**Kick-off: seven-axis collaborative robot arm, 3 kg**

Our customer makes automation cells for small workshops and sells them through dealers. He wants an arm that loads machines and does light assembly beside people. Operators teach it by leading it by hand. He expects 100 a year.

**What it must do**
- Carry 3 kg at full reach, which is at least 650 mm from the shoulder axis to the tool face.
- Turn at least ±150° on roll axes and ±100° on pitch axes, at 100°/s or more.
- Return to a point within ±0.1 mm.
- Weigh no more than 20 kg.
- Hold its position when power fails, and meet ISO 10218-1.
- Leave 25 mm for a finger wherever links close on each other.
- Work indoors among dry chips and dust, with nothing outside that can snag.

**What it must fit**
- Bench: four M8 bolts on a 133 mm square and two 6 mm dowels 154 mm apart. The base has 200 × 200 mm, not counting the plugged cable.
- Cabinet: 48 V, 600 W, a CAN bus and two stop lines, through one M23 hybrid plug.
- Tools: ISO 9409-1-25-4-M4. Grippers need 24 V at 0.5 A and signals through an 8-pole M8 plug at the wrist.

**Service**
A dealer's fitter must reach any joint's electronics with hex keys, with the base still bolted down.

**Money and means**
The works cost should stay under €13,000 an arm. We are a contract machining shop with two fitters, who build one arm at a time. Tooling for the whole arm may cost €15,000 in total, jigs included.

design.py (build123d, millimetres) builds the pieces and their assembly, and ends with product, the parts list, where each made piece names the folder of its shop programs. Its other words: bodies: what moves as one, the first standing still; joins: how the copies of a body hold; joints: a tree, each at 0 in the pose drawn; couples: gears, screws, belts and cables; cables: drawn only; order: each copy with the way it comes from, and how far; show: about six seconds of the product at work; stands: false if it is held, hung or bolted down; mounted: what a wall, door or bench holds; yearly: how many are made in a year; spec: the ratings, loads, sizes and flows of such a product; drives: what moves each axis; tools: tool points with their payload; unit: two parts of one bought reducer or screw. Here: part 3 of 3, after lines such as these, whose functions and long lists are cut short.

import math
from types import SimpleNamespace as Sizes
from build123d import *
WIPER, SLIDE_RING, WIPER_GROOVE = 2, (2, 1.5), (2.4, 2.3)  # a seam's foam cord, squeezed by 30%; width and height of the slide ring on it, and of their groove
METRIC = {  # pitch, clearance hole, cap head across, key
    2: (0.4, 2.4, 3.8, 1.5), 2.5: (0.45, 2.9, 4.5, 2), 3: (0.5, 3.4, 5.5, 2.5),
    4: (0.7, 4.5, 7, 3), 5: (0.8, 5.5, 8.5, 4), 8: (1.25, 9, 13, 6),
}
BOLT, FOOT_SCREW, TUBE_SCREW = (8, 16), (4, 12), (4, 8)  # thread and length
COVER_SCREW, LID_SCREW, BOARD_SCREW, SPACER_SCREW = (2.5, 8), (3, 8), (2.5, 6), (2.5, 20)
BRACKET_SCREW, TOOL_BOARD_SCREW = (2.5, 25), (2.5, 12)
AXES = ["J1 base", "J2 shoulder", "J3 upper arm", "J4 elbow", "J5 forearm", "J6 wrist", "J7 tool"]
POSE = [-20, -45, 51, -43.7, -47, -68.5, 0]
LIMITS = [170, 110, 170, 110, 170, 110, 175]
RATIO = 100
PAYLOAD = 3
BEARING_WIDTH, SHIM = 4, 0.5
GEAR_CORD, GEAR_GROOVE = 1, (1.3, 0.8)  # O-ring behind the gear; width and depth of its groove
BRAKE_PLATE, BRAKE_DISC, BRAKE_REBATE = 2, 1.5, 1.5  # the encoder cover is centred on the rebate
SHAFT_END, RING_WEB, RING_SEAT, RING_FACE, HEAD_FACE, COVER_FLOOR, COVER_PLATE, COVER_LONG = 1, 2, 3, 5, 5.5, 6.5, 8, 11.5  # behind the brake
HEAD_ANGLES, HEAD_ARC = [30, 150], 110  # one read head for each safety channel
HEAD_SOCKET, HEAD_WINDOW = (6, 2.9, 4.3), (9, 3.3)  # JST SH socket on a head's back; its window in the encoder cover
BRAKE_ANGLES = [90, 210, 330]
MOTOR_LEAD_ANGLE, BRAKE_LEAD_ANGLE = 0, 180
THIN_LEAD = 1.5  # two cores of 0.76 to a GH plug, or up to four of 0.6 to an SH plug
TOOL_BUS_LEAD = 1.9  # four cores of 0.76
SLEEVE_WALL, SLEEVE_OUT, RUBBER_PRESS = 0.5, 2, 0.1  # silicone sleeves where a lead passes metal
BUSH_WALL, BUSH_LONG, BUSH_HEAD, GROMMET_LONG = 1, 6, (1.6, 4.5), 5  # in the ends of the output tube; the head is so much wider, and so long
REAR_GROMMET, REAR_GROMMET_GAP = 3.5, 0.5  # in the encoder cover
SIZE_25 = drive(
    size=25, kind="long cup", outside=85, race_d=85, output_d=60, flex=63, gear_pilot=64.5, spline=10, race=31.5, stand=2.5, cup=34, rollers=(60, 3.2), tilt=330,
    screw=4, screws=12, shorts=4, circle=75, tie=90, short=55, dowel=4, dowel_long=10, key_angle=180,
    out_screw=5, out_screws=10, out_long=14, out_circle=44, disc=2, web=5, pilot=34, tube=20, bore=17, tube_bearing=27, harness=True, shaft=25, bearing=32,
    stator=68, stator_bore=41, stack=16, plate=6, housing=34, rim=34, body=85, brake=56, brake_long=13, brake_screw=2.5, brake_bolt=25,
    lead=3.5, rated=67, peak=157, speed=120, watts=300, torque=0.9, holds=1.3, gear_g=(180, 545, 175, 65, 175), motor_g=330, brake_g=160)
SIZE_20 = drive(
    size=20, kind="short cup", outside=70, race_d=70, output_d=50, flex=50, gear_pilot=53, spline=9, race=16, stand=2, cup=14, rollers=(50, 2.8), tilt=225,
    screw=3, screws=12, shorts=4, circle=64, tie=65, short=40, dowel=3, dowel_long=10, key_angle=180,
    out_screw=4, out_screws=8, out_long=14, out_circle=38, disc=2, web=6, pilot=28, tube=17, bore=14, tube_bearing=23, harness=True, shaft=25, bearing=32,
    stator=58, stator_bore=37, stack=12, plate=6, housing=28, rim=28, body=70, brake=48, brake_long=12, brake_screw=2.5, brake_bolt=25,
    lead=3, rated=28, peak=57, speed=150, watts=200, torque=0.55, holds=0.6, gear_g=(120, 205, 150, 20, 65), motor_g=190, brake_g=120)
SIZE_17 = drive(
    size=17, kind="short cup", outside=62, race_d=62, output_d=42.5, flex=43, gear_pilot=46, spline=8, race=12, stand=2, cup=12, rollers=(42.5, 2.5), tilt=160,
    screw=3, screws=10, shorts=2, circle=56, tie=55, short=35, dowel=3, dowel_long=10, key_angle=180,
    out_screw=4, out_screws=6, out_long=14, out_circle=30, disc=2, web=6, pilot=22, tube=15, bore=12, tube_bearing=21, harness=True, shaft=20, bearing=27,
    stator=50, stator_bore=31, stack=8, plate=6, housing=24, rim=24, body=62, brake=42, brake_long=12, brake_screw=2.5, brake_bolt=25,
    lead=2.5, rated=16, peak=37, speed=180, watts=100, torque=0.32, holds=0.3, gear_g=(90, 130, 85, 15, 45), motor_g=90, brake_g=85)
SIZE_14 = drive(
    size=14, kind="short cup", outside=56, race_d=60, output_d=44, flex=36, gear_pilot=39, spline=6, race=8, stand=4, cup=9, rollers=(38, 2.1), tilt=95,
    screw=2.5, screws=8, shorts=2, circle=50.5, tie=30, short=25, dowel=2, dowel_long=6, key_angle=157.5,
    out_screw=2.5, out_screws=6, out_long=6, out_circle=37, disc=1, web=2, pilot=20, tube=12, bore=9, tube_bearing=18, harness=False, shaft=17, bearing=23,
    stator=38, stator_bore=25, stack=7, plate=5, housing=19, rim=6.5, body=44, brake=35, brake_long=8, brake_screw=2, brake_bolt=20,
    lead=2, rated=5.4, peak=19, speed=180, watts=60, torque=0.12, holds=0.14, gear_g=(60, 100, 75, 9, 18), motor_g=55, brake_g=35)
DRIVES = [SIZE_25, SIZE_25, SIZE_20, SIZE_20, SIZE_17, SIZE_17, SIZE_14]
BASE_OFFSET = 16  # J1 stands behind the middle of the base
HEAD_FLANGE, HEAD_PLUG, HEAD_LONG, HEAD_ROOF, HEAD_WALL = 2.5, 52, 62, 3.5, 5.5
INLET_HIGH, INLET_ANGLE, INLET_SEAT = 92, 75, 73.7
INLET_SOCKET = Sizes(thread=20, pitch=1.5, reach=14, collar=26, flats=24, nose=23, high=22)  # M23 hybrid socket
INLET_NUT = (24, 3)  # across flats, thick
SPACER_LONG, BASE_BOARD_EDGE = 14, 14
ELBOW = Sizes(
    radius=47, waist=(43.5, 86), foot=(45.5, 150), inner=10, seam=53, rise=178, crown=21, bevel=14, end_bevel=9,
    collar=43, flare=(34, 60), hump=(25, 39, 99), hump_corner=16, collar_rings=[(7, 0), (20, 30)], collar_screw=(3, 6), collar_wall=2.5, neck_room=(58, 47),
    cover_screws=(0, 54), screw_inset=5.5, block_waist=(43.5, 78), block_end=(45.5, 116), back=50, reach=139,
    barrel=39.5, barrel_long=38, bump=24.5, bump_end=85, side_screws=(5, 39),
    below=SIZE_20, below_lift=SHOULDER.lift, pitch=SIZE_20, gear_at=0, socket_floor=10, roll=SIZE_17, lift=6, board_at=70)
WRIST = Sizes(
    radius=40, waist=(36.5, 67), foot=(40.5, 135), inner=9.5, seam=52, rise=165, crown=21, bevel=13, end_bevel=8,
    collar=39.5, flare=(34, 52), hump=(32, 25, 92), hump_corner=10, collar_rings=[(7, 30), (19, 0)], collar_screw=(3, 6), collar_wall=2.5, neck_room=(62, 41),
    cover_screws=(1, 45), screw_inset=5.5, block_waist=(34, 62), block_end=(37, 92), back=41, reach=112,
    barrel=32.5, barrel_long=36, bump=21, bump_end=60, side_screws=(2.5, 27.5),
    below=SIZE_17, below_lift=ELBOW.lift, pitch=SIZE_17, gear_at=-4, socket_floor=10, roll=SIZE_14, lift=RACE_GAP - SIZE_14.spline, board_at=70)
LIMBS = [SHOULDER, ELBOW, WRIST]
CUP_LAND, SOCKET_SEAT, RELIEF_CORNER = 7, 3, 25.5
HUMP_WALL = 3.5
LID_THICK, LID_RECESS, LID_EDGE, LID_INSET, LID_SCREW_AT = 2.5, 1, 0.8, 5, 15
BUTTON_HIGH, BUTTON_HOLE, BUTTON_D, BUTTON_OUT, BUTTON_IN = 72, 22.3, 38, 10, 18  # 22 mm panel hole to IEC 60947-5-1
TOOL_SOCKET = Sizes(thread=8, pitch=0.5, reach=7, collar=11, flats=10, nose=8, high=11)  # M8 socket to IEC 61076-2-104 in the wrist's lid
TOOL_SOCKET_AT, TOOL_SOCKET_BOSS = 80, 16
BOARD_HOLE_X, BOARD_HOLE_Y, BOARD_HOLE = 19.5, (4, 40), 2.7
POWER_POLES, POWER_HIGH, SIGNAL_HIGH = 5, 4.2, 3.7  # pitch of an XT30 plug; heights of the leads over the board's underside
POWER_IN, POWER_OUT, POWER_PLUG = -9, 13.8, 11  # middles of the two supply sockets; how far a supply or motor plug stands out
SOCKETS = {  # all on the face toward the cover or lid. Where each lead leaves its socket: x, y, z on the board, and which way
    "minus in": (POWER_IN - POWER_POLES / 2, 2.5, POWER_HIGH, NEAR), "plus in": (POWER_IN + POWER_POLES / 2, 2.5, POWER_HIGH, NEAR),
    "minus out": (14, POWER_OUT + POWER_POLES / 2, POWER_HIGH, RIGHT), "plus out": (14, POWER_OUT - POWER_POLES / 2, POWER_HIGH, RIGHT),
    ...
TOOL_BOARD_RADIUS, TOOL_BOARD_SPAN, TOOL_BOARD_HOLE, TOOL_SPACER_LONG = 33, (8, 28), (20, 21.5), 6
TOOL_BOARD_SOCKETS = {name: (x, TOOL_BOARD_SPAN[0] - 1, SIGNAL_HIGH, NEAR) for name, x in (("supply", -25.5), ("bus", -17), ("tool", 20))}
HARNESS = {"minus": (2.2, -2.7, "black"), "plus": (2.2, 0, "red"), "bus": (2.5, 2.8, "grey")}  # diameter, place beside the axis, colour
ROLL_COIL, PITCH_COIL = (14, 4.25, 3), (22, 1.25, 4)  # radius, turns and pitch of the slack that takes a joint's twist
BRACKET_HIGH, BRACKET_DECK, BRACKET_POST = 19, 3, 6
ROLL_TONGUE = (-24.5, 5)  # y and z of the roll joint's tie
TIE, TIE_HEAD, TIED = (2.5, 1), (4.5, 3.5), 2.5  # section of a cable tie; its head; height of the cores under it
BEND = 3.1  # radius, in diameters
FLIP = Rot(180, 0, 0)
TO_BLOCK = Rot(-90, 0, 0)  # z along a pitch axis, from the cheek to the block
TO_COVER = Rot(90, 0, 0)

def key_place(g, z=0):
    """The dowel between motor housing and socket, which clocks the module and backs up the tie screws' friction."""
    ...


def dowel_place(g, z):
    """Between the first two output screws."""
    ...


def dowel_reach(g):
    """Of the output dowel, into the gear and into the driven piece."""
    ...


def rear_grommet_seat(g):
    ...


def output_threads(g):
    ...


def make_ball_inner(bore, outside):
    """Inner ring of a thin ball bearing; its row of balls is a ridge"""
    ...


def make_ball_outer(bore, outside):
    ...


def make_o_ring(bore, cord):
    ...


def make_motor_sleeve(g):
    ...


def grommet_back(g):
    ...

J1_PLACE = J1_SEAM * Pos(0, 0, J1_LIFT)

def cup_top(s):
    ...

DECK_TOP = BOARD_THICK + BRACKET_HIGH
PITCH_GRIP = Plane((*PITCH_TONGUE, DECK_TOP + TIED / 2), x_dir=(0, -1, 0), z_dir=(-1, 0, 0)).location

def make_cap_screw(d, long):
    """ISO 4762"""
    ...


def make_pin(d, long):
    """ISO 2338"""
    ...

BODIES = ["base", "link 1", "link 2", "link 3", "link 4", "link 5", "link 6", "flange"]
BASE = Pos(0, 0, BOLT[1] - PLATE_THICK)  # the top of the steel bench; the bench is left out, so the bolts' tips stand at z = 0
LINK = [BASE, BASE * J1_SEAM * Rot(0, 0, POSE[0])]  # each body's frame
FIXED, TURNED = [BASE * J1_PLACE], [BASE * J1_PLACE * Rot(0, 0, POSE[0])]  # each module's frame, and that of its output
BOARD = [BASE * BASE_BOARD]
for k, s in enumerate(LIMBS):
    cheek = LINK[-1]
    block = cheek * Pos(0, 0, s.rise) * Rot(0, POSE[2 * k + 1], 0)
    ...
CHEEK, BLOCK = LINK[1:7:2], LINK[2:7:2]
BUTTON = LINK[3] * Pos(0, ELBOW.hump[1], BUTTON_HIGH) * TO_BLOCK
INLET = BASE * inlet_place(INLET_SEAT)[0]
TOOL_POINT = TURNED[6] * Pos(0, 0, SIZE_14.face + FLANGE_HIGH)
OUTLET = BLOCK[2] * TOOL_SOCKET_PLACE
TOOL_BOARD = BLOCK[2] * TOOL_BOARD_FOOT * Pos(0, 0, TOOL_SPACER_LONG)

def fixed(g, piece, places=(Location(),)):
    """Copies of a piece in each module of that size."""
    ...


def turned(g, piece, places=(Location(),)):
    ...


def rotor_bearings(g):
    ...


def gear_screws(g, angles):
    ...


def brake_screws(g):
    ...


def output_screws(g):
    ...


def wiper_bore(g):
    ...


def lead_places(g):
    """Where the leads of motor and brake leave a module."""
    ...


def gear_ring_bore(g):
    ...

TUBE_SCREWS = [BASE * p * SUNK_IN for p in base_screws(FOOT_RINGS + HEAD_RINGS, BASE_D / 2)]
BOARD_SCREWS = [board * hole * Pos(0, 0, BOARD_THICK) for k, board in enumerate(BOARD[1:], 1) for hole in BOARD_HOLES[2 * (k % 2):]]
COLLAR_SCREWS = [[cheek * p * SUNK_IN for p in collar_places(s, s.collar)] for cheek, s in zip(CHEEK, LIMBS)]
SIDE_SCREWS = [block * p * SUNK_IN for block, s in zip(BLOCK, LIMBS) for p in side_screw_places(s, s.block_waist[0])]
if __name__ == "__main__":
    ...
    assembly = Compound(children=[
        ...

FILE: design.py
        *fixed(SIZE_14, make_ball_outer(SIZE_14.shaft, SIZE_14.bearing), rotor_bearings(SIZE_14)),  # Rotor bearing outer 14
        *fixed(SIZE_14, make_ball_inner(SIZE_14.shaft, SIZE_14.bearing), rotor_bearings(SIZE_14)),  # Rotor bearing inner 14
        *fixed(SIZE_14, make_ball_outer(SIZE_14.tube, SIZE_14.tube_bearing), [Pos(0, 0, SIZE_14.end)]),  # Tube bearing outer 14
        *turned(SIZE_14, make_ball_inner(SIZE_14.tube, SIZE_14.tube_bearing), [Pos(0, 0, SIZE_14.end)]),  # Tube bearing inner 14
        *fixed(SIZE_14, make_o_ring(gear_ring_bore(SIZE_14), GEAR_CORD), [Pos(0, 0, GEAR_GROOVE[1] / 2)]),  # Gear O-ring 14
        *fixed(SIZE_14, make_motor_sleeve(SIZE_14), lead_places(SIZE_14)[0]),  # Motor sleeve 14
        *turned(SIZE_14, make_pin(SIZE_14.dowel, SIZE_14.dowel_long), dowel_place(SIZE_14, SIZE_14.ring - dowel_reach(SIZE_14))),  # Dowel 14
        *fixed(SIZE_14, make_pin(SIZE_14.dowel, SIZE_14.dowel_long), key_place(SIZE_14, -SIZE_14.dowel_long / 2)),  # Housing dowel 14
        *fixed(SIZE_14, make_cap_screw(SIZE_14.screw, SIZE_14.short), gear_screws(SIZE_14, SIZE_14.short_angles)),  # Gear screw 14
        *fixed(SIZE_14, make_cap_screw(SIZE_14.screw, SIZE_14.tie), gear_screws(SIZE_14, SIZE_14.tie_angles)),  # Tie screw 14
        *fixed(SIZE_14, make_cap_screw(SIZE_14.brake_screw, SIZE_14.brake_bolt), brake_screws(SIZE_14)),  # Brake screw 14
        *turned(SIZE_14, make_cap_screw(SIZE_14.out_screw, SIZE_14.out_long), output_screws(SIZE_14)),  # Output screw 14
    ])


# ================================================================ harness
def xyz(vector):
    return [round(value, 4) for value in vector]


def point(frame, x=0, y=0, z=0):
    return (frame * Pos(x, y, z)).position


def heading(frame):
    return point(frame, z=1) - point(frame)


def cable(d, colour, *legs):
    """Legs of (body, corners), or (body, corners, radius) for a coil; other corners are rounded to a little over three diameters."""
    corners = [(body, corner, max([BEND * d, *radius])) for body, points, *radius in legs for corner in points]
    ways = [(b[1] - a[1]).normalized() for a, b in zip(corners, corners[1:])]
    through = [[corners[0][0], xyz(corners[0][1]), xyz(ways[0])]]
    for (body, at, radius), before, after in zip(corners[1:], ways, ways[1:]):
        cut = radius * math.tan(math.radians(before.get_angle(after)) / 2)
        for end, way in ((at - before * cut, before), (at + after * cut, after)) if cut > 0.5 else ((at, after),):
            through += [[body, xyz(end), xyz(way)]] * (math.dist(xyz(end), through[-1][1]) > 0.1)
    return {"d": d, "finish": f"{colour} plastic", "through": through + [[corners[-1][0], xyz(corners[-1][1]), xyz(ways[-1])]]}


LOOP, LOOP_HIGH = 42, {"brake": 38, "bus out": 43, "minus out": 48, "plus out": 53, "motor": 58, "head B": 63, "head A": 66}  # of the service loops in the base
UNDER_BOARD = 16  # where the leads cross a block's bay, beside the roll axis
PITCH_LANES = {"plus": (2.7, 0), "minus": (0, 0), "bus": (-2.7, 6)}  # each core's place in a pitch joint's coil, outward, and how much sooner it leaves it


def from_plug(k, name, d, frame):
    """Where a lead leaves its socket on joint k's board, and its first corner behind the plug, both as seen from that frame."""
    x, y, z, (dx, dy) = SOCKETS[name]
    out, board = POWER_PLUG * (z == POWER_HIGH) + BEND * d + 0.3, frame.inverse() * BOARD[k]
    return point(board, x, y, z), point(board, x + dx * out, y + dy * out, z)


def to_module(k, name, d, x, y, straight):
    """Corners from a plug of joint k's board to behind the place x, y of its module; from z = straight on, the lead runs along the axis."""
    start, out = from_plug(k, name, d, FIXED[k])
    turn = straight - BEND * d - 0.2
    if k == 0:  # a loop round the base, long enough to plug in with the column held over the foot
        z, front = LOOP_HIGH[name] - J1_PLACE.position.Z, -LOOP - BASE_OFFSET
        corners = [(out.X, out.Y, z), (out.X, front, z), (math.copysign(LOOP, -out.X), front, z), (x, y, z)]
    elif k % 2:  # up beside the board, and over the coil to the module's back
        if name == "motor":
            crest = min(turn, DRIVES[k].back - 19)
            corners = [(out.X, out.Y, crest), (x, out.Y + 16, crest), (x, y, crest)]
        else:
            crest = DRIVES[k].tail - 8
            corners = [(out.X, out.Y, out.Z - BRACKET_HIGH - 6), (math.copysign(18, out.X), out.Y, crest + 9), (0.8 * x, out.Y + 14, crest), (x, y, crest)]
    else:  # down beside the board, and across the bay
        z = min(out.Z + 8, turn)
        corners = [(out.X, UNDER_BOARD, out.Z), *[(x, UNDER_BOARD, z)] * (name == "bus out"), (x, y, z)]
    return [point(FIXED[k], *corner) for corner in (start, out, *corners)]


def coil(frame, z0, z1, radius, first, turns):
    """Corners of the square round a clockwise coil about that frame's z, from the angle first on."""
    count = round(4 * turns)
    return [point(frame * Rot(0, 0, first - 90 * n), radius, -radius, z0 + (z1 - z0) * n / (count - 1)) for n in range(count)]


def roll_trunk(k, name):
    """From joint k's board through the rear grommet and the hollow shaft, up into the hump, down a coil about the axis, and by its tie to the next board."""
    g, (d, aside, colour), (radius, turns, pitch), s = DRIVES[k], HARNESS[name], ROLL_COIL, LIMBS[k // 2]
    before = [*to_module(k, f"{name} out", d, aside, 0, g.tail), point(FIXED[k], aside, 0, g.end), point(FIXED[k], aside, 0, g.end + BUSH_LONG)]
    lane, bow, low = radius - aside, 2 * BEND * d + 0.4, s.board_at + ROLL_TONGUE[0]
    high, behind = low + turns * pitch, bow / 2 + 1
    top = high + bow + 6 - 2 * aside
    arch = [(aside, 0, cup_top(s) - 10), (aside, 0, top), (-behind, lane, top), (-behind, lane, high)]
    (x, y, z, _), foot = SOCKETS[f"{name} in"], ROLL_TONGUE[0]
    over, back = DECK_TOP + 2 - aside, foot + (bow - 0.3) * (name == "bus")
    tied = [(lane, *ROLL_TONGUE), (lane, foot, over), (x, back, over), (x, back, z), (x, y, z)]
    return cable(
        d, colour, (BODIES[k], before), (BODIES[k + 1], [point(LINK[k + 1], *corner) for corner in arch]),
        (BODIES[k + 1], coil(LINK[k + 1], high, low, lane, 360 * turns, turns), lane), (BODIES[k + 1], [point(BOARD[k + 1], *corner) for corner in tied]))


def pitch_trunk(k, name):
    """From joint k's board by its tie, round a coil under the cover, and through the hollow shaft and its grommet to the next board."""
    g, (d, aside, colour), (radius, turns, pitch), (lane, lift) = DRIVES[k], HARNESS[name], PITCH_COIL, PITCH_LANES[name]
    (start, out), (x, y, z), crest = from_plug(k, f"{name} out", d, BOARD[k]), PITCH_GRIP.position, g.tail - 8
    high, middle = z + turns * pitch, x / 6
    tied = [point(BOARD[k], *corner) for corner in (start, out, (out.X, y - lane, z), (x, y - lane, z))]
    slack = coil(BOARD[k] * Pos(middle, y + radius), z, high, radius + lane, -90, turns)
    inward = [point(BOARD[k], middle - radius - lane, y + radius + 10 - lift, high)]
    inward += [point(FIXED[k], aside, *corner) for corner in ((2 - g.brake / 2 - 1.5 * lift, crest), (0, crest), (0, g.end + BUSH_LONG))]
    end, out = from_plug(k + 1, f"{name} in", d, TURNED[k])
    corners = [(aside, 0, grommet_back(g) - 2), (aside, 0, end.Z), (end.X, out.Y + BEND * d - 3, end.Z), end]
    return cable(d, colour, (BODIES[k], tied), (BODIES[k], slack, radius + lane), (BODIES[k], inward), (BODIES[k + 1], [point(TURNED[k], *corner) for corner in corners]))

def leads(k):
    """To motor, both read heads and brake."""
    g = DRIVES[k]
    socket_top = g.brake_back - COVER_FLOOR - HEAD_SOCKET[2]
    ends = [
        ("motor", g.lead, "orange", g.lead_radius, MOTOR_LEAD_ANGLE, g.back - SOCKET_SEAT - SLEEVE_OUT, g.stator_mid - g.stator_long / 2),
        *[(f"head {channel}", THIN_LEAD, "green", g.encoder_radius, angle, socket_top - 2, socket_top) for channel, angle in zip("AB", HEAD_ANGLES)],
        ("brake", THIN_LEAD, "yellow", g.brake_circle / 2, BRAKE_LEAD_ANGLE, g.brake_back - COVER_PLATE - SLEEVE_OUT, g.brake_back + BRAKE_REBATE)]
    found = []
    for name, d, colour, radius, angle, straight, z in ends:
        at = point(Rot(0, 0, angle), radius, 0, z)
        found.append(cable(d, colour, (BODIES[k], [*to_module(k, name, d, at.X, at.Y, straight), point(FIXED[k], *at)])))
    return found


def inlet_cable(name):
    """From the base socket to J1's board, in a service loop behind the module."""
    d, aside, colour = HARNESS[name]
    end, _ = from_plug(0, f"{name} in", d, BASE)
    y, wide = LOOP - 2 + 1.5 * aside, LOOP - 4
    start, turn = (point(BASE.inverse() * INLET, aside, 0, -deep) for deep in (INLET_SOCKET.reach, INLET_SEAT - y / math.sin(math.radians(INLET_ANGLE))))
    corners = [start, turn, (-wide, y, turn.Z - 10), (-wide, y, 48), (wide, y, 48), (wide, y, end.Z), (end.X, y, end.Z), end]
    return cable(d, colour, ("base", [point(BASE, *corner) for corner in corners]))


def button_cable():
    start, out = from_plug(3, "button", THIN_LEAD, LINK[3])
    back = ELBOW.hump[1] - BUTTON_IN
    corners = [start, out, (7, back - 24, out.Z), (7, back - 12, BUTTON_HIGH), (7, back, BUTTON_HIGH)]
    return cable(THIN_LEAD, "blue", (BODIES[3], [point(LINK[3], *corner) for corner in corners]))


def to_tool_board(name, d, colour, corners, aside=0):
    """A lead in the wrist's block that ends in that socket of the tool board."""
    x, y, z, _ = TOOL_BOARD_SOCKETS[name]
    return cable(d, colour, (BODIES[6], [*(point(BLOCK[2], *corner) for corner in corners), point(TOOL_BOARD, x + aside, y - 6, z), point(TOOL_BOARD, x + aside, y, z)]))


def tool_cables():
    """Supply and bus from the outlets of J7's board; the tool socket's eight cores in two bundles, long enough to lay the lid aside."""
    plus, minus = (from_plug(6, f"{pole} out", THIN_LEAD, BLOCK[2]) for pole in ("plus", "minus"))
    start, out = ((a + b) / 2 for a, b in zip(plus, minus))
    found = [to_tool_board("supply", THIN_LEAD, "red", [start, out, (out.X + 3, out.Y, LID_SCREW_AT + 6)])]
    start, out = from_plug(6, "bus out", TOOL_BUS_LEAD, BLOCK[2])
    found.append(to_tool_board("bus", TOOL_BUS_LEAD, "grey", [start, out, (out.X, out.Y - 4, out.Z - 11), (out.X + 4, out.Y - 4, LID_SCREW_AT + 3)]))
    foot, lid = WRIST.back - TOOL_SOCKET.reach, WRIST.back - LID_THICK - 0.5
    for side in (-1, 1):
        x, z, low = 14 + side, TOOL_SOCKET_AT + side, foot - 6
        found.append(to_tool_board("tool", THIN_LEAD, "black", [(0, foot, z), (0, low, z), (x, low, z), (x, lid, z), (x, lid, LID_SCREW_AT)], 2 * side))
    return found


# ================================================================ the product
ONE_SIZE = ["Brake sleeve"]
GEAR = ["Circular spline", "Roller bearing outer", "Roller bearing inner", "Flexspline", "Wave generator"]
STANDING = [
    "Motor housing", "Front plate", "Encoder cover", "Circular spline", "Roller bearing outer", "Stator", "Bearing shim", "Lip seal", "Brake", "Read head",
    "Rotor bearing outer", "Tube bearing outer", "Gear O-ring", "Gear screw", "Tie screw", "Brake screw", "Housing dowel", "Motor sleeve", "Rear grommet", *ONE_SIZE]
SPINNING = ["Rotor shaft", "Magnet ring", "Wave generator", "Brake disc", "Motor encoder ring", "Rotor bearing inner"]
DRIVEN = [
    "Output shaft", "Roller bearing inner", "Flexspline", "Nose seal", "Output encoder ring", "Tube bearing inner", "Dowel", "Output screw", "Harness bush", "Harness grommet"]
THIN_BEARINGS = {12: ("6701", 3), 15: ("6702", 3.6), 17: ("6703", 4), 20: ("6704", 6), 25: ("6705", 7)}  # by bore: type, grams
LIMB_NAMES = ["Shoulder", "Elbow", "Wrist"]
AL_6061, AL_7075 = "aluminium 6061-T6", "aluminium 7075-T6"


def numbered(name, count, batch=0):
    return [f"{name}-{batch * count + n + 1}" for n in range(count)]


def of(k, *names):
    """The copies of those pieces in joint k's module."""
    g = DRIVES[k]
    count = {
        "Rotor bearing outer": 2, "Rotor bearing inner": 2, "Gear screw": g.shorts, "Tie screw": g.screws - g.shorts, "Brake screw": len(BRAKE_ANGLES),
        "Output screw": g.out_screws, "Read head": len(HEAD_ANGLES), "Harness bush": int(g.harness)}
    single = {"Rear grommet": g.harness and not k % 2, "Harness grommet": k % 2}  # of roll joints, and of pitch joints
    sized = lambda name: numbered(f"{name} {g.size}", single[name]) if name in single else numbered(f"{name} {g.size}", count.get(name, 1), DRIVES[:k].count(g))
    return [copy for name in names for copy in (numbered(name, 1, k) if name in ONE_SIZE else sized(name))]


def made(name, material=AL_6061, finish="aluminium"):
    return {name: {"folder": name.lower().replace(" ", "_"), "material": material, "finish": finish}}


def bought(what, material, grams, finish=None, **more):
    return {"bought": what, "material": material, "finish": finish or material, "grams": round(grams, 1), **more}


def screw(standard, d, long, **more):
    return {"bought": f"{standard} M{d}x{long}", **({"finish": "stainless steel"} if standard == "ISO10642" else {}), **more}


def o_ring(bore, cord):
    return {"bought": f"ORING {bore:g}x{cord}", "material": "rubber NBR", "finish": "black rubber"}


def sleeve(bore):
    return bought(f"cable sleeve, cut from silicone tube {bore:g} x {bore + 2 * SLEEVE_WALL:g}", "silicone", 0.1, "black rubber")


def thread(male, d, pitch, start, end):
    return {"male": male, "d": d, "pitch": pitch, "from": xyz(start), "to": xyz(end)}


def drive_pieces(g):
    gear = f"strain wave reducer size {g.size}, {g.kind}, {RATIO}:1, {g.rated} / {g.peak} N m, hollow, sealed, on a crossed roller bearing for {g.tilt} N m"
    motor = f"frameless servo motor {g.stator} x {g.stator_long}, 48 V {g.watts} W, {g.torque} N m"
    brake = f"spring-applied brake {g.brake} x {g.brake_long}, {g.holds} N m, 48 V 5 W"
    encoder = f"dual absolute magnetic ring encoder with two read heads, bores {g.tube} H6 and {g.ring_bore} H6, 19 bit, SSI, 3.3 V"
    holes = output_threads(g)
    pieces = {name: bought(gear, "steel", grams) for name, grams in zip(GEAR, g.gear_g)}
    pieces["Roller bearing outer"]["finish"] = "blackened steel"
    pieces["Roller bearing inner"]["threads"] = [thread(False, holes.d, METRIC[holes.d][0], point(p), point(p, z=-holes.depth)) for p in holes.places]
    for name, bore, outside in (("Rotor", g.shaft, g.bearing), ("Tube", g.tube, g.tube_bearing)):
        kind, grams = THIN_BEARINGS[bore]
        pieces |= {f"{name} bearing {ring}": bought(f"ball bearing {kind}, {bore} x {outside} x {BEARING_WIDTH}", "steel", grams / 2) for ring in ("inner", "outer")}
    pieces |= {
        "Stator": bought(motor, "steel", 0.8 * g.motor_g, "copper"),
        "Magnet ring": bought(motor, "steel", 0.2 * g.motor_g),
        "Brake": bought(brake, "steel", 0.95 * g.brake_g, "zinc steel"),
        "Brake disc": bought(brake, "steel", 0.05 * g.brake_g, "blackened steel"),
        "Motor encoder ring": bought(encoder, "aluminium", g.size**2 / 55, "blackened steel"),
        "Output encoder ring": bought(encoder, "steel", g.size / 4, "blackened steel"),
        "Read head": bought(encoder, "FR4", g.size / 10, "green plastic"),
        "Nose seal": bought(gear, "rubber NBR", 0.8, "black rubber"),
        "Bearing shim": bought(f"shim washer {g.bearing - 2.8:g} x {g.bearing - 0.2:g}, {SHIM} nominal, in steps of 0.02", "steel", 0.4),
        "Lip seal": bought(f"shaft seal {g.shaft} x {g.bearing} x {g.seal}", "rubber NBR", 1.5, "black rubber"),
        "Gear O-ring": o_ring(gear_ring_bore(g), GEAR_CORD),
        "Motor sleeve": sleeve(g.lead),
        **{name: {"bought": f"ISO2338 {g.dowel}x{g.dowel_long}"} for name in ("Dowel", "Housing dowel")},
        "Gear screw": screw("ISO4762", g.screw, g.short),
        "Tie screw": screw("ISO4762", g.screw, g.tie),
        "Brake screw": screw("ISO4762", g.brake_screw, g.brake_bolt),
        "Output screw": screw("ISO4762", g.out_screw, g.out_long)}
    if g.harness:
        pieces["Harness bush"] = bought(f"slit snap bush with two locking fingers, {g.bore - 2 * BUSH_WALL} x {g.bore} x {BUSH_LONG}", "PA6", g.bore / 22, "black plastic")
        for name, seat, long in (("Harness grommet", g.bore, GROMMET_LONG), ("Rear grommet", rear_grommet_seat(g), REAR_GROMMET)):
            pieces[name] = bought(f"slit grommet for three cables, {seat:g} x {long}", "rubber NBR", seat**2 * long / 1150, "black rubber")
    return {
        **made(f"Motor housing {g.size}"), **made(f"Front plate {g.size}"), **made(f"Encoder cover {g.size}"),
        **made(f"Rotor shaft {g.size}", "alloy steel 42CrMo4", "steel"), **made(f"Output shaft {g.size}", AL_7075),
        **{f"{name} {g.size}": piece for name, piece in pieces.items()}}


def limb_pieces(name, s):
    return {
        **made(f"{name} cheek"), **made(f"{name} cover"), **made(f"{name} block"), **made(f"{name} lid"), **made(f"{name} bridge"), **made(f"{name} cup", AL_7075),
        f"{name} wiper": bought(f"silicone foam cord ring {wiper_bore(s.pitch):g} x {WIPER}", "foam", s.pitch.wiper_radius / 100, "black rubber"),
        **made(f"{name} slide ring", "acetal (POM)", "black plastic"),
        f"{name} collar screw": screw("ISO10642", *s.collar_screw)}


def board_copies(k):
    """In a cheek the near screws are the bracket's."""
    first = 3 * k - 4 + k % 2
    return [f"Drive board-{k + 1}", *numbered("Board screw", len(BOARD_SCREWS))[first:first + 4 - 2 * (k % 2)]]


def bracket_copies(n):
    return [f"Cable bracket-{n + 1}"], numbered("Bracket screw", 2, n), numbered("Cable tie", 2, n)


def seam_copies(name, n):
    return [f"{name} wiper-{n}", f"{name} slide ring-{n}"]


TOOL_BOARD_COPIES = numbered("Tool board spacer", 2), ["Tool board-1"], numbered("Tool board screw", 2)


def link_copies(k):
    """What link k carries beside its two modules."""
    if k == 7:
        return ["Tool flange-1"]
    n, name = (k - 1) // 2, LIMB_NAMES[(k - 1) // 2]
    if k % 2:
        return [
            f"{name} cheek-1", f"{name} cover-1", f"{name} cup-1", *seam_copies(name, 2), *numbered(f"{name} collar screw", len(COLLAR_SCREWS[n])),
            *numbered("Cover screw", 7, n), *board_copies(k), *sum(bracket_copies(n), []), *(["Button-1", "Button nut-1"] if k == 3 else [])]
    return [
        f"{name} block-1", f"{name} lid-1", f"{name} bridge-1", *numbered("Lid screw", 5, n), *numbered("Side screw", 4, n), *board_copies(k),
        *(seam_copies(LIMB_NAMES[n + 1], 1) if n < 2 else sum(TOOL_BOARD_COPIES, ["Tool socket-1"]))]


def drive_joins(k):
    bonded = [
        ("Stator", "Motor housing"), ("Magnet ring", "Rotor shaft"), ("Wave generator", "Rotor shaft"), ("Read head", "Encoder cover"),
        ("Tube bearing outer", "Encoder cover"), ("Motor sleeve", "Motor housing"), ("Brake sleeve", "Encoder cover")]
    pressed = [
        ("Rotor bearing inner", "Rotor shaft"), ("Motor encoder ring", "Rotor shaft"), ("Output encoder ring", "Output shaft"), ("Lip seal", "Front plate"),
        ("Dowel", "Roller bearing inner"), ("Housing dowel", "Motor housing"), ("Harness grommet", "Output shaft"), ("Rear grommet", "Encoder cover")]
    snapped = [("Harness bush", "Output shaft")]
    return [[copy, *of(k, seat), how] for how, pairs in (("glue", bonded), ("press", pressed), ("snap", snapped)) for name, seat in pairs for copy in of(k, name)]


def put(names, frame, travel):
    """A step that comes down the frame's z."""
    return {"put": names, "from": xyz(heading(frame)), "travel": travel}


def one_by_one(names, places, travel=12):
    return [put([name], place, travel) for name, place in zip(names, places)]


def bench_steps(k):
    """A module is built and run in on the bench. To spare the bearings, the gear takes its dowel in a nest that holds its inner ring,
    and the motor's encoder ring, which shuts the brake in, is pressed on while the rotor's nose is still bare and stands on the anvil."""
    g, front, rear, j = DRIVES[k], FIXED[k], FIXED[k] * FLIP, f"J{k + 1}"
    front_bearing, rear_bearing = map(list, zip(of(k, "Rotor bearing inner"), of(k, "Rotor bearing outer")))
    return [
        {"group": f"{j} rotor", "steps": [{"put": of(k, "Rotor shaft")}, put(of(k, "Magnet ring"), front, g.nose_end - g.back), put(front_bearing, front, g.nose_end + 12), put(rear_bearing, rear, 25)]},
        {"group": f"{j} front", "steps": [{"put": of(k, "Front plate")}, put(of(k, "Lip seal"), front, 8)]},
        {"group": f"{j} gear", "steps": [{"put": of(k, "Roller bearing inner", "Flexspline", "Nose seal", "Roller bearing outer", "Circular spline")}, put(of(k, "Dowel"), front, 10)]},
        {"group": f"{j} rear", "steps": [
            {"put": of(k, "Encoder cover")}, put(of(k, "Read head"), front, 10), put(of(k, "Tube bearing inner", "Tube bearing outer"), rear, 12)]},
        {"group": j, "steps": [
            {"put": of(k, "Motor housing")}, put(of(k, "Housing dowel"), rear, 25), put(of(k, "Stator"), front, 35), put(of(k, "Motor sleeve"), rear, 15),
            put(of(k, "Bearing shim"), front, 40), put([f"@{j} rotor"], front, 55),
            put(of(k, "Brake", "Brake disc"), rear, 30), put(of(k, "Motor encoder ring"), rear, 20), put([f"@{j} front"], front, g.nose_end + 12),
            put(of(k, "Wave generator"), front, g.nose_end), put(of(k, "Gear O-ring"), front, g.nose_end + 5), put([f"@{j} gear"], front, g.nose_end + 5),
            put(of(k, "Gear screw"), front, g.short + 8), put(of(k, "Output shaft"), front, g.face - g.end + 5), put(of(k, "Output encoder ring"), rear, 15),
            put([f"@{j} rear"], rear, 15), put(of(k, "Brake screw"), rear, g.brake_bolt + 5), put(of(k, "Brake sleeve"), rear, 15)]}]


def tie_steps(k):
    """The module goes into its link, onto the dowel's hole."""
    g = DRIVES[k]
    return [put([f"@J{k + 1}"], FIXED[k], g.face - g.tail + 5), put(of(k, "Tie screw"), FIXED[k], g.tie + 8)]


def harness_steps(k):
    """The harness has been threaded through the bare bore with its plugs on; the slit bush and grommet are closed round it and pushed home."""
    toward_cheek = FIXED[k] * FLIP if k % 2 else FIXED[k]
    return [put(of(k, "Harness bush"), toward_cheek, 12), put(of(k, "Harness grommet", "Rear grommet"), toward_cheek * FLIP, 12)] * DRIVES[k].harness


def limb_steps(n):
    name, roll, pitch = LIMB_NAMES[n], 2 * n, 2 * n + 1
    up, cover_side, lid_side = CHEEK[n], CHEEK[n] * TO_COVER, BLOCK[n] * TO_BLOCK
    button = [put(["Button-1"], BUTTON, 25), put(["Button nut-1"], BUTTON * FLIP, 60)] if n == 1 else []
    bracket, bracket_screws, ties = bracket_copies(n)
    return [
        *[put([ring], up, 50) for ring in seam_copies(name, 1)], put([f"{name} cup-1"], up, 50), put(of(roll, "Output screw"), up, 20),
        put([f"{name} cheek-1"], up, 55), *one_by_one(numbered(f"{name} collar screw", len(COLLAR_SCREWS[n])), COLLAR_SCREWS[n]), *button,
        *tie_steps(pitch), *[put([ring], lid_side, 60) for ring in seam_copies(name, 2)],
        put([f"{name} block-1"], lid_side, 65), put(of(pitch, "Output screw"), lid_side, 30), *harness_steps(pitch), *tie_steps(pitch + 1), *harness_steps(pitch + 1),
        put([f"{name} bridge-1"], lid_side, 65), *one_by_one(numbered("Side screw", 4, n), SIDE_SCREWS[4 * n:]),
        put(board_copies(pitch)[:1], cover_side, 45), put(board_copies(pitch)[1:], cover_side, 45),
        put(bracket, cover_side, 45), put(bracket_screws, cover_side, 45), {"put": ties, "in_place": "tied"},
        put(board_copies(pitch + 1)[:1], lid_side, 20), put(board_copies(pitch + 1)[1:], lid_side, 20)]


def closing_steps(n):
    name, cover_side, lid_side = LIMB_NAMES[n], CHEEK[n] * TO_COVER, BLOCK[n] * TO_BLOCK
    return [
        put([f"{name} cover-1"], cover_side, 20), put(numbered("Cover screw", 7, n), cover_side, 30),
        put(["@wrist lid" if n == 2 else f"{name} lid-1"], lid_side, 12), put(numbered("Lid screw", 5, n), lid_side, 12)]


def pose(*angles):
    return {axis: round(angle - drawn, 1) for axis, angle, drawn in zip(AXES, angles, POSE)}


product = {
    "name": "Seven-axis collaborative arm, 3 kg",
    "yearly": 100,
    "pieces": {
        **made("Base plate"), **made("Base foot"), **made("Base tube"), **made("Base head"),
        **made("Tool flange", "stainless steel 303", "stainless steel"), **made("Drive board", "FR4", "green plastic"),
        **made("Tool board", "FR4", "green plastic"), **made("Cable bracket", "PA12", "white plastic"),
        **{name: piece for limb in zip(LIMB_NAMES, LIMBS) for name, piece in limb_pieces(*limb).items()},
        **{name: piece for g in (SIZE_25, SIZE_20, SIZE_17, SIZE_14) for name, piece in drive_pieces(g).items()},
        **{name: sleeve(THIN_LEAD) for name in ONE_SIZE},
        "Base socket": bought(
            "M23 hybrid panel socket, 9 poles: 4 x 30 A and 5 signal, M20 x 1.5", "brass", 60, "nickel",
            threads=[thread(True, INLET_SOCKET.thread, INLET_SOCKET.pitch, (0, 0, 0), (0, 0, -INLET_SOCKET.reach))]),
        "Base socket nut": bought("lock nut M20 x 1.5", "brass", 4.5, "nickel", threads=[thread(False, INLET_SOCKET.thread, INLET_SOCKET.pitch, (0, 0, 0), (0, 0, -INLET_NUT[1]))]),
        "Tool socket": bought(
            "M8 panel socket with lead, 8 poles, 30 V 1.5 A, M8 x 0.5", "brass", 6, "nickel",
            threads=[thread(True, TOOL_SOCKET.thread, TOOL_SOCKET.pitch, (0, 0, 0), (0, 0, -TOOL_SOCKET.reach))]),
        "Button": bought(f"flat palm push button 22 mm, head {BUTTON_D}, 24 V 1 A", "PA6", 28, "black plastic", threads=[thread(True, 22, 1, (0, 0, 0), (0, 0, -12))]),
        "Button nut": bought("ring nut M22 x 1", "PA6", 1, "black plastic", threads=[thread(False, 22, 1, (0, 0, -HUMP_WALL), (0, 0, -HUMP_WALL - 4))]),
        "Spacer": bought(f"spacer 5 x {BOARD_HOLE} x {SPACER_LONG}", "aluminium", 0.5),
        "Tool board spacer": bought(f"spacer 5 x {BOARD_HOLE} x {TOOL_SPACER_LONG}", "aluminium", 0.2),
        "Cable tie": bought(f"cable tie {TIE[0]} x 100", "PA6", 0.2, "black plastic"),
        "Bracket screw": screw("ISO4762", *BRACKET_SCREW), "Tool board screw": screw("ISO4762", *TOOL_BOARD_SCREW),
        "Mounting bolt": screw("ISO4762", *BOLT, finish="blackened steel"),
        "Foot screw": screw("ISO10642", *FOOT_SCREW), "Tube screw": screw("ISO10642", *TUBE_SCREW),
        "Lid screw": screw("ISO10642", *LID_SCREW), "Side screw": screw("ISO10642", *LID_SCREW), "Cover screw": screw("ISO4762", *COVER_SCREW, finish="stainless steel"),
        "Board screw": screw("ISO4762", *BOARD_SCREW), "Spacer screw": screw("ISO4762", *SPACER_SCREW),
    },
    "bodies": {
        "base": ["Base plate-1"],
        **{BODIES[k]: link_copies(k) + of(k - 1, *DRIVEN) + (of(k, *STANDING) if k < 7 else []) for k in range(1, 8)},
        **{f"J{k + 1} rotor": of(k, *SPINNING) for k in range(7)},
    },
    # glue: retaining compound for gaps to 0.25, or silicone on the sleeves. Each tube bearing's inner ring slides, so the rear cover comes off by its three screws;
    #   the encoder rings are then drawn off, and brake, output shaft and gear are free.
    # Cap screws in the drives are class 12.9, and every screw is set with thread locker.
    "joins": [*[join for k in range(7) for join in drive_joins(k)], *[[tie, *bracket, "tie"] for bracket, _, ties in map(bracket_copies, range(3)) for tie in ties]],
    # No joint has a hard stop: each range is a soft limit on two channels (ISO 10218-1, 5.12.3). Controller and monitor each have their own read head,
    #   lead, 3.3 V supply and CAN transceiver, and either one alone ends the torque and closes the brake. Without power the brakes hold.
    # At their limits the blocks of J2 and J4 are 25 from the hump, and J6's is 26, which leaves room for a finger.
    "joints": [
        *[{"name": AXES[k], "type": "hinge", "on": BODIES[k], "moves": BODIES[k + 1], "at": xyz(point(FIXED[k])), "axis": xyz(heading(FIXED[k])),
           "range": [-LIMITS[k] - POSE[k], LIMITS[k] - POSE[k]]} for k in range(7)],
        *[{"name": f"J{k + 1} motor", "type": "hinge", "on": BODIES[k], "moves": f"J{k + 1} rotor", "at": xyz(point(FIXED[k])), "axis": xyz(heading(FIXED[k]))} for k in range(7)],
    ],
    "couples": [{"follows": f"J{k + 1} motor", "drive": AXES[k], "ratio": -RATIO, "between": of(k, "Wave generator", "Flexspline"), "unit": True} for k in range(7)],
    # rated: the gear's rating; each motor gives that or more through 100:1 at three quarters' efficiency
    "drives": [{"joint": AXES[k], "by": of(k, "Stator", "Magnet ring"), "rated": g.rated, "peak": g.peak, "speed": g.speed, "brake": True} for k, g in enumerate(DRIVES)],
    "tools": [{"on": "Tool flange-1", "at": xyz(point(TOOL_POINT)), "payload_kg": PAYLOAD}],
    # Rails: 48 V, 12.5 A steady and 25 A for 2 s, from the control cabinet, which has the 15 A slow fuse and the braking resistor. It comes through
    #   two 30 A poles a side of the base socket, whose shell earths the base, and is handed on from board to board by a red and a black core
    #   (1.5 mm2, XT30 plugs: 15 A steady, 30 A peak); each board makes its own 12 V, 0.1 A (gate driver) and two rails of 3.3 V, 0.2 A
    #   (controller and monitor, each with its CAN transceiver and read head). The tool board makes 3.3 V, 0.1 A and the tool's 24 V, 0.5 A.
    # Bus cable: CAN pair, terminated in the cabinet and on the tool board; two stop lines from the cabinet's stop button; and the release line.
    #   Either stop line, when open, takes the 12 V from the gate driver and opens the brake's high-side switch on every board, so torque ends and the
    #   brakes close. After a stop the cabinet's hold-to-run release button lets one chosen brake be lifted, with the bridges still dead.
    # Motors: J1, J2 300 W, 20 A peak; J3, J4 200 W, 8 A; J5, J6 100 W, 4.5 A; J7 60 W, 3.6 A; each on the three-phase bridge of its own board,
    #   by the orange lead and an MR30 plug (15 A steady, 30 A peak). Two phase currents are measured to 29 A in both directions.
    # Brakes: 48 V, 0.1 A each, behind a 0.2 A resettable fuse, switched and read back at both ends, by the yellow lead.
    # Encoders: two read heads a joint, each for rotor and output; A goes to the controller and B to the monitor, by the green leads, plugged at both ends.
    #   On the board A has four poles and B five, and the button's plug is of another series than the brake's, so none of these fits another's socket.
    # Hand-guiding button: an input of the J4 board, by the blue lead.
    # Tool board: on the outlets of J7's board, by the red and grey leads, behind a 0.5 A resettable fuse. Tool socket, by the black leads: 24 V, switched by
    #   that board and cut by either stop line, ground, RS-485 of its own that bears 70 V, two inputs and two outputs. Neither 48 V nor the arm's bus comes out.
    # Twist: each section of the harness is gripped by a grommet at the drive's far end and by a tie in the cheek, and lies loose and coiled between them,
    #   480 or more for a roll's 170 degrees and 305 or more for a pitch's 110.
    # The bus cable is five loose PTFE cores in a braided sleeve, free to twist; it and the leads are each drawn as one cord, and all without their plugs
    "cables": [
        *map(inlet_cable, HARNESS), button_cable(), *tool_cables(),
        *[(pitch_trunk if k % 2 else roll_trunk)(k, name) for k, g in enumerate(DRIVES) if g.harness for name in HARNESS],
        *[lead for k in range(7) for lead in leads(k)],
    ],
    # Each section of the harness is threaded with its plugs on, the XT30 (11 across corners) first, and every plug lies open under a cover or lid.
    # J1's leads are plugged in while the column is held over the foot; twelve tube screws give that access again on the installed arm.
    "order": [
        *[step for k in range(7) for step in bench_steps(k)],
        {"group": "column", "steps": [
            {"put": ["Base tube-1"]}, put(["Base socket-1"], INLET, 18), put(["Base socket nut-1"], INLET * FLIP, 15), put(["Base head-1"], BASE, HEAD_LONG + 3),
            *one_by_one(numbered("Tube screw", 12, 1), TUBE_SCREWS[12:]), *tie_steps(0), *harness_steps(0)]},
        {"group": "wrist lid", "steps": [{"put": ["Wrist lid-1"]}, put(["Tool socket-1"], OUTLET, 12)]},
        {"put": ["Base plate-1"]}, put(["Base foot-1"], BASE, 10), put(numbered("Foot screw", 8), FLIP, 15), put(numbered("Mounting bolt", 4), BASE, 30),
        put(numbered("Spacer", 4), BASE, 70), put(["Drive board-1"], BASE, 60), put(numbered("Spacer screw", 4), BASE, 75),
        put(["@column"], BASE, 70), *one_by_one(numbered("Tube screw", 12), TUBE_SCREWS),
        *[step for n in range(3) for step in limb_steps(n)], *[put(names, TOOL_BOARD, 20) for names in TOOL_BOARD_COPIES],
        put(["Tool flange-1"], TOOL_POINT, 10), put(of(6, "Output screw"), TOOL_POINT, 15),
        *[step for n in range(3) for step in closing_steps(n)],
    ],
    "show": [
        {"move": pose(-20, -35, 0, -80, 0, -65, 0), "seconds": 1},
        {"move": pose(-20, -55, 0, -78, 0, -47, 0), "seconds": 0.7},
        {"move": pose(-20, -20, 0, -75, 0, -85, 0), "seconds": 0.8},
        {"move": pose(70, -25, -30, -85, 15, -73, 100), "seconds": 1.3},
        {"move": pose(70, -55, 0, -78, 0, -47, -90), "seconds": 1.7},
        {"move": pose(*POSE), "seconds": 1.3},
    ],
    "stands": False,
    "mounted": ["Base plate-1", *numbered("Mounting bolt", 4)],
    "spec": {"grams": 15000, "volts": 48, "watts": 600},
}
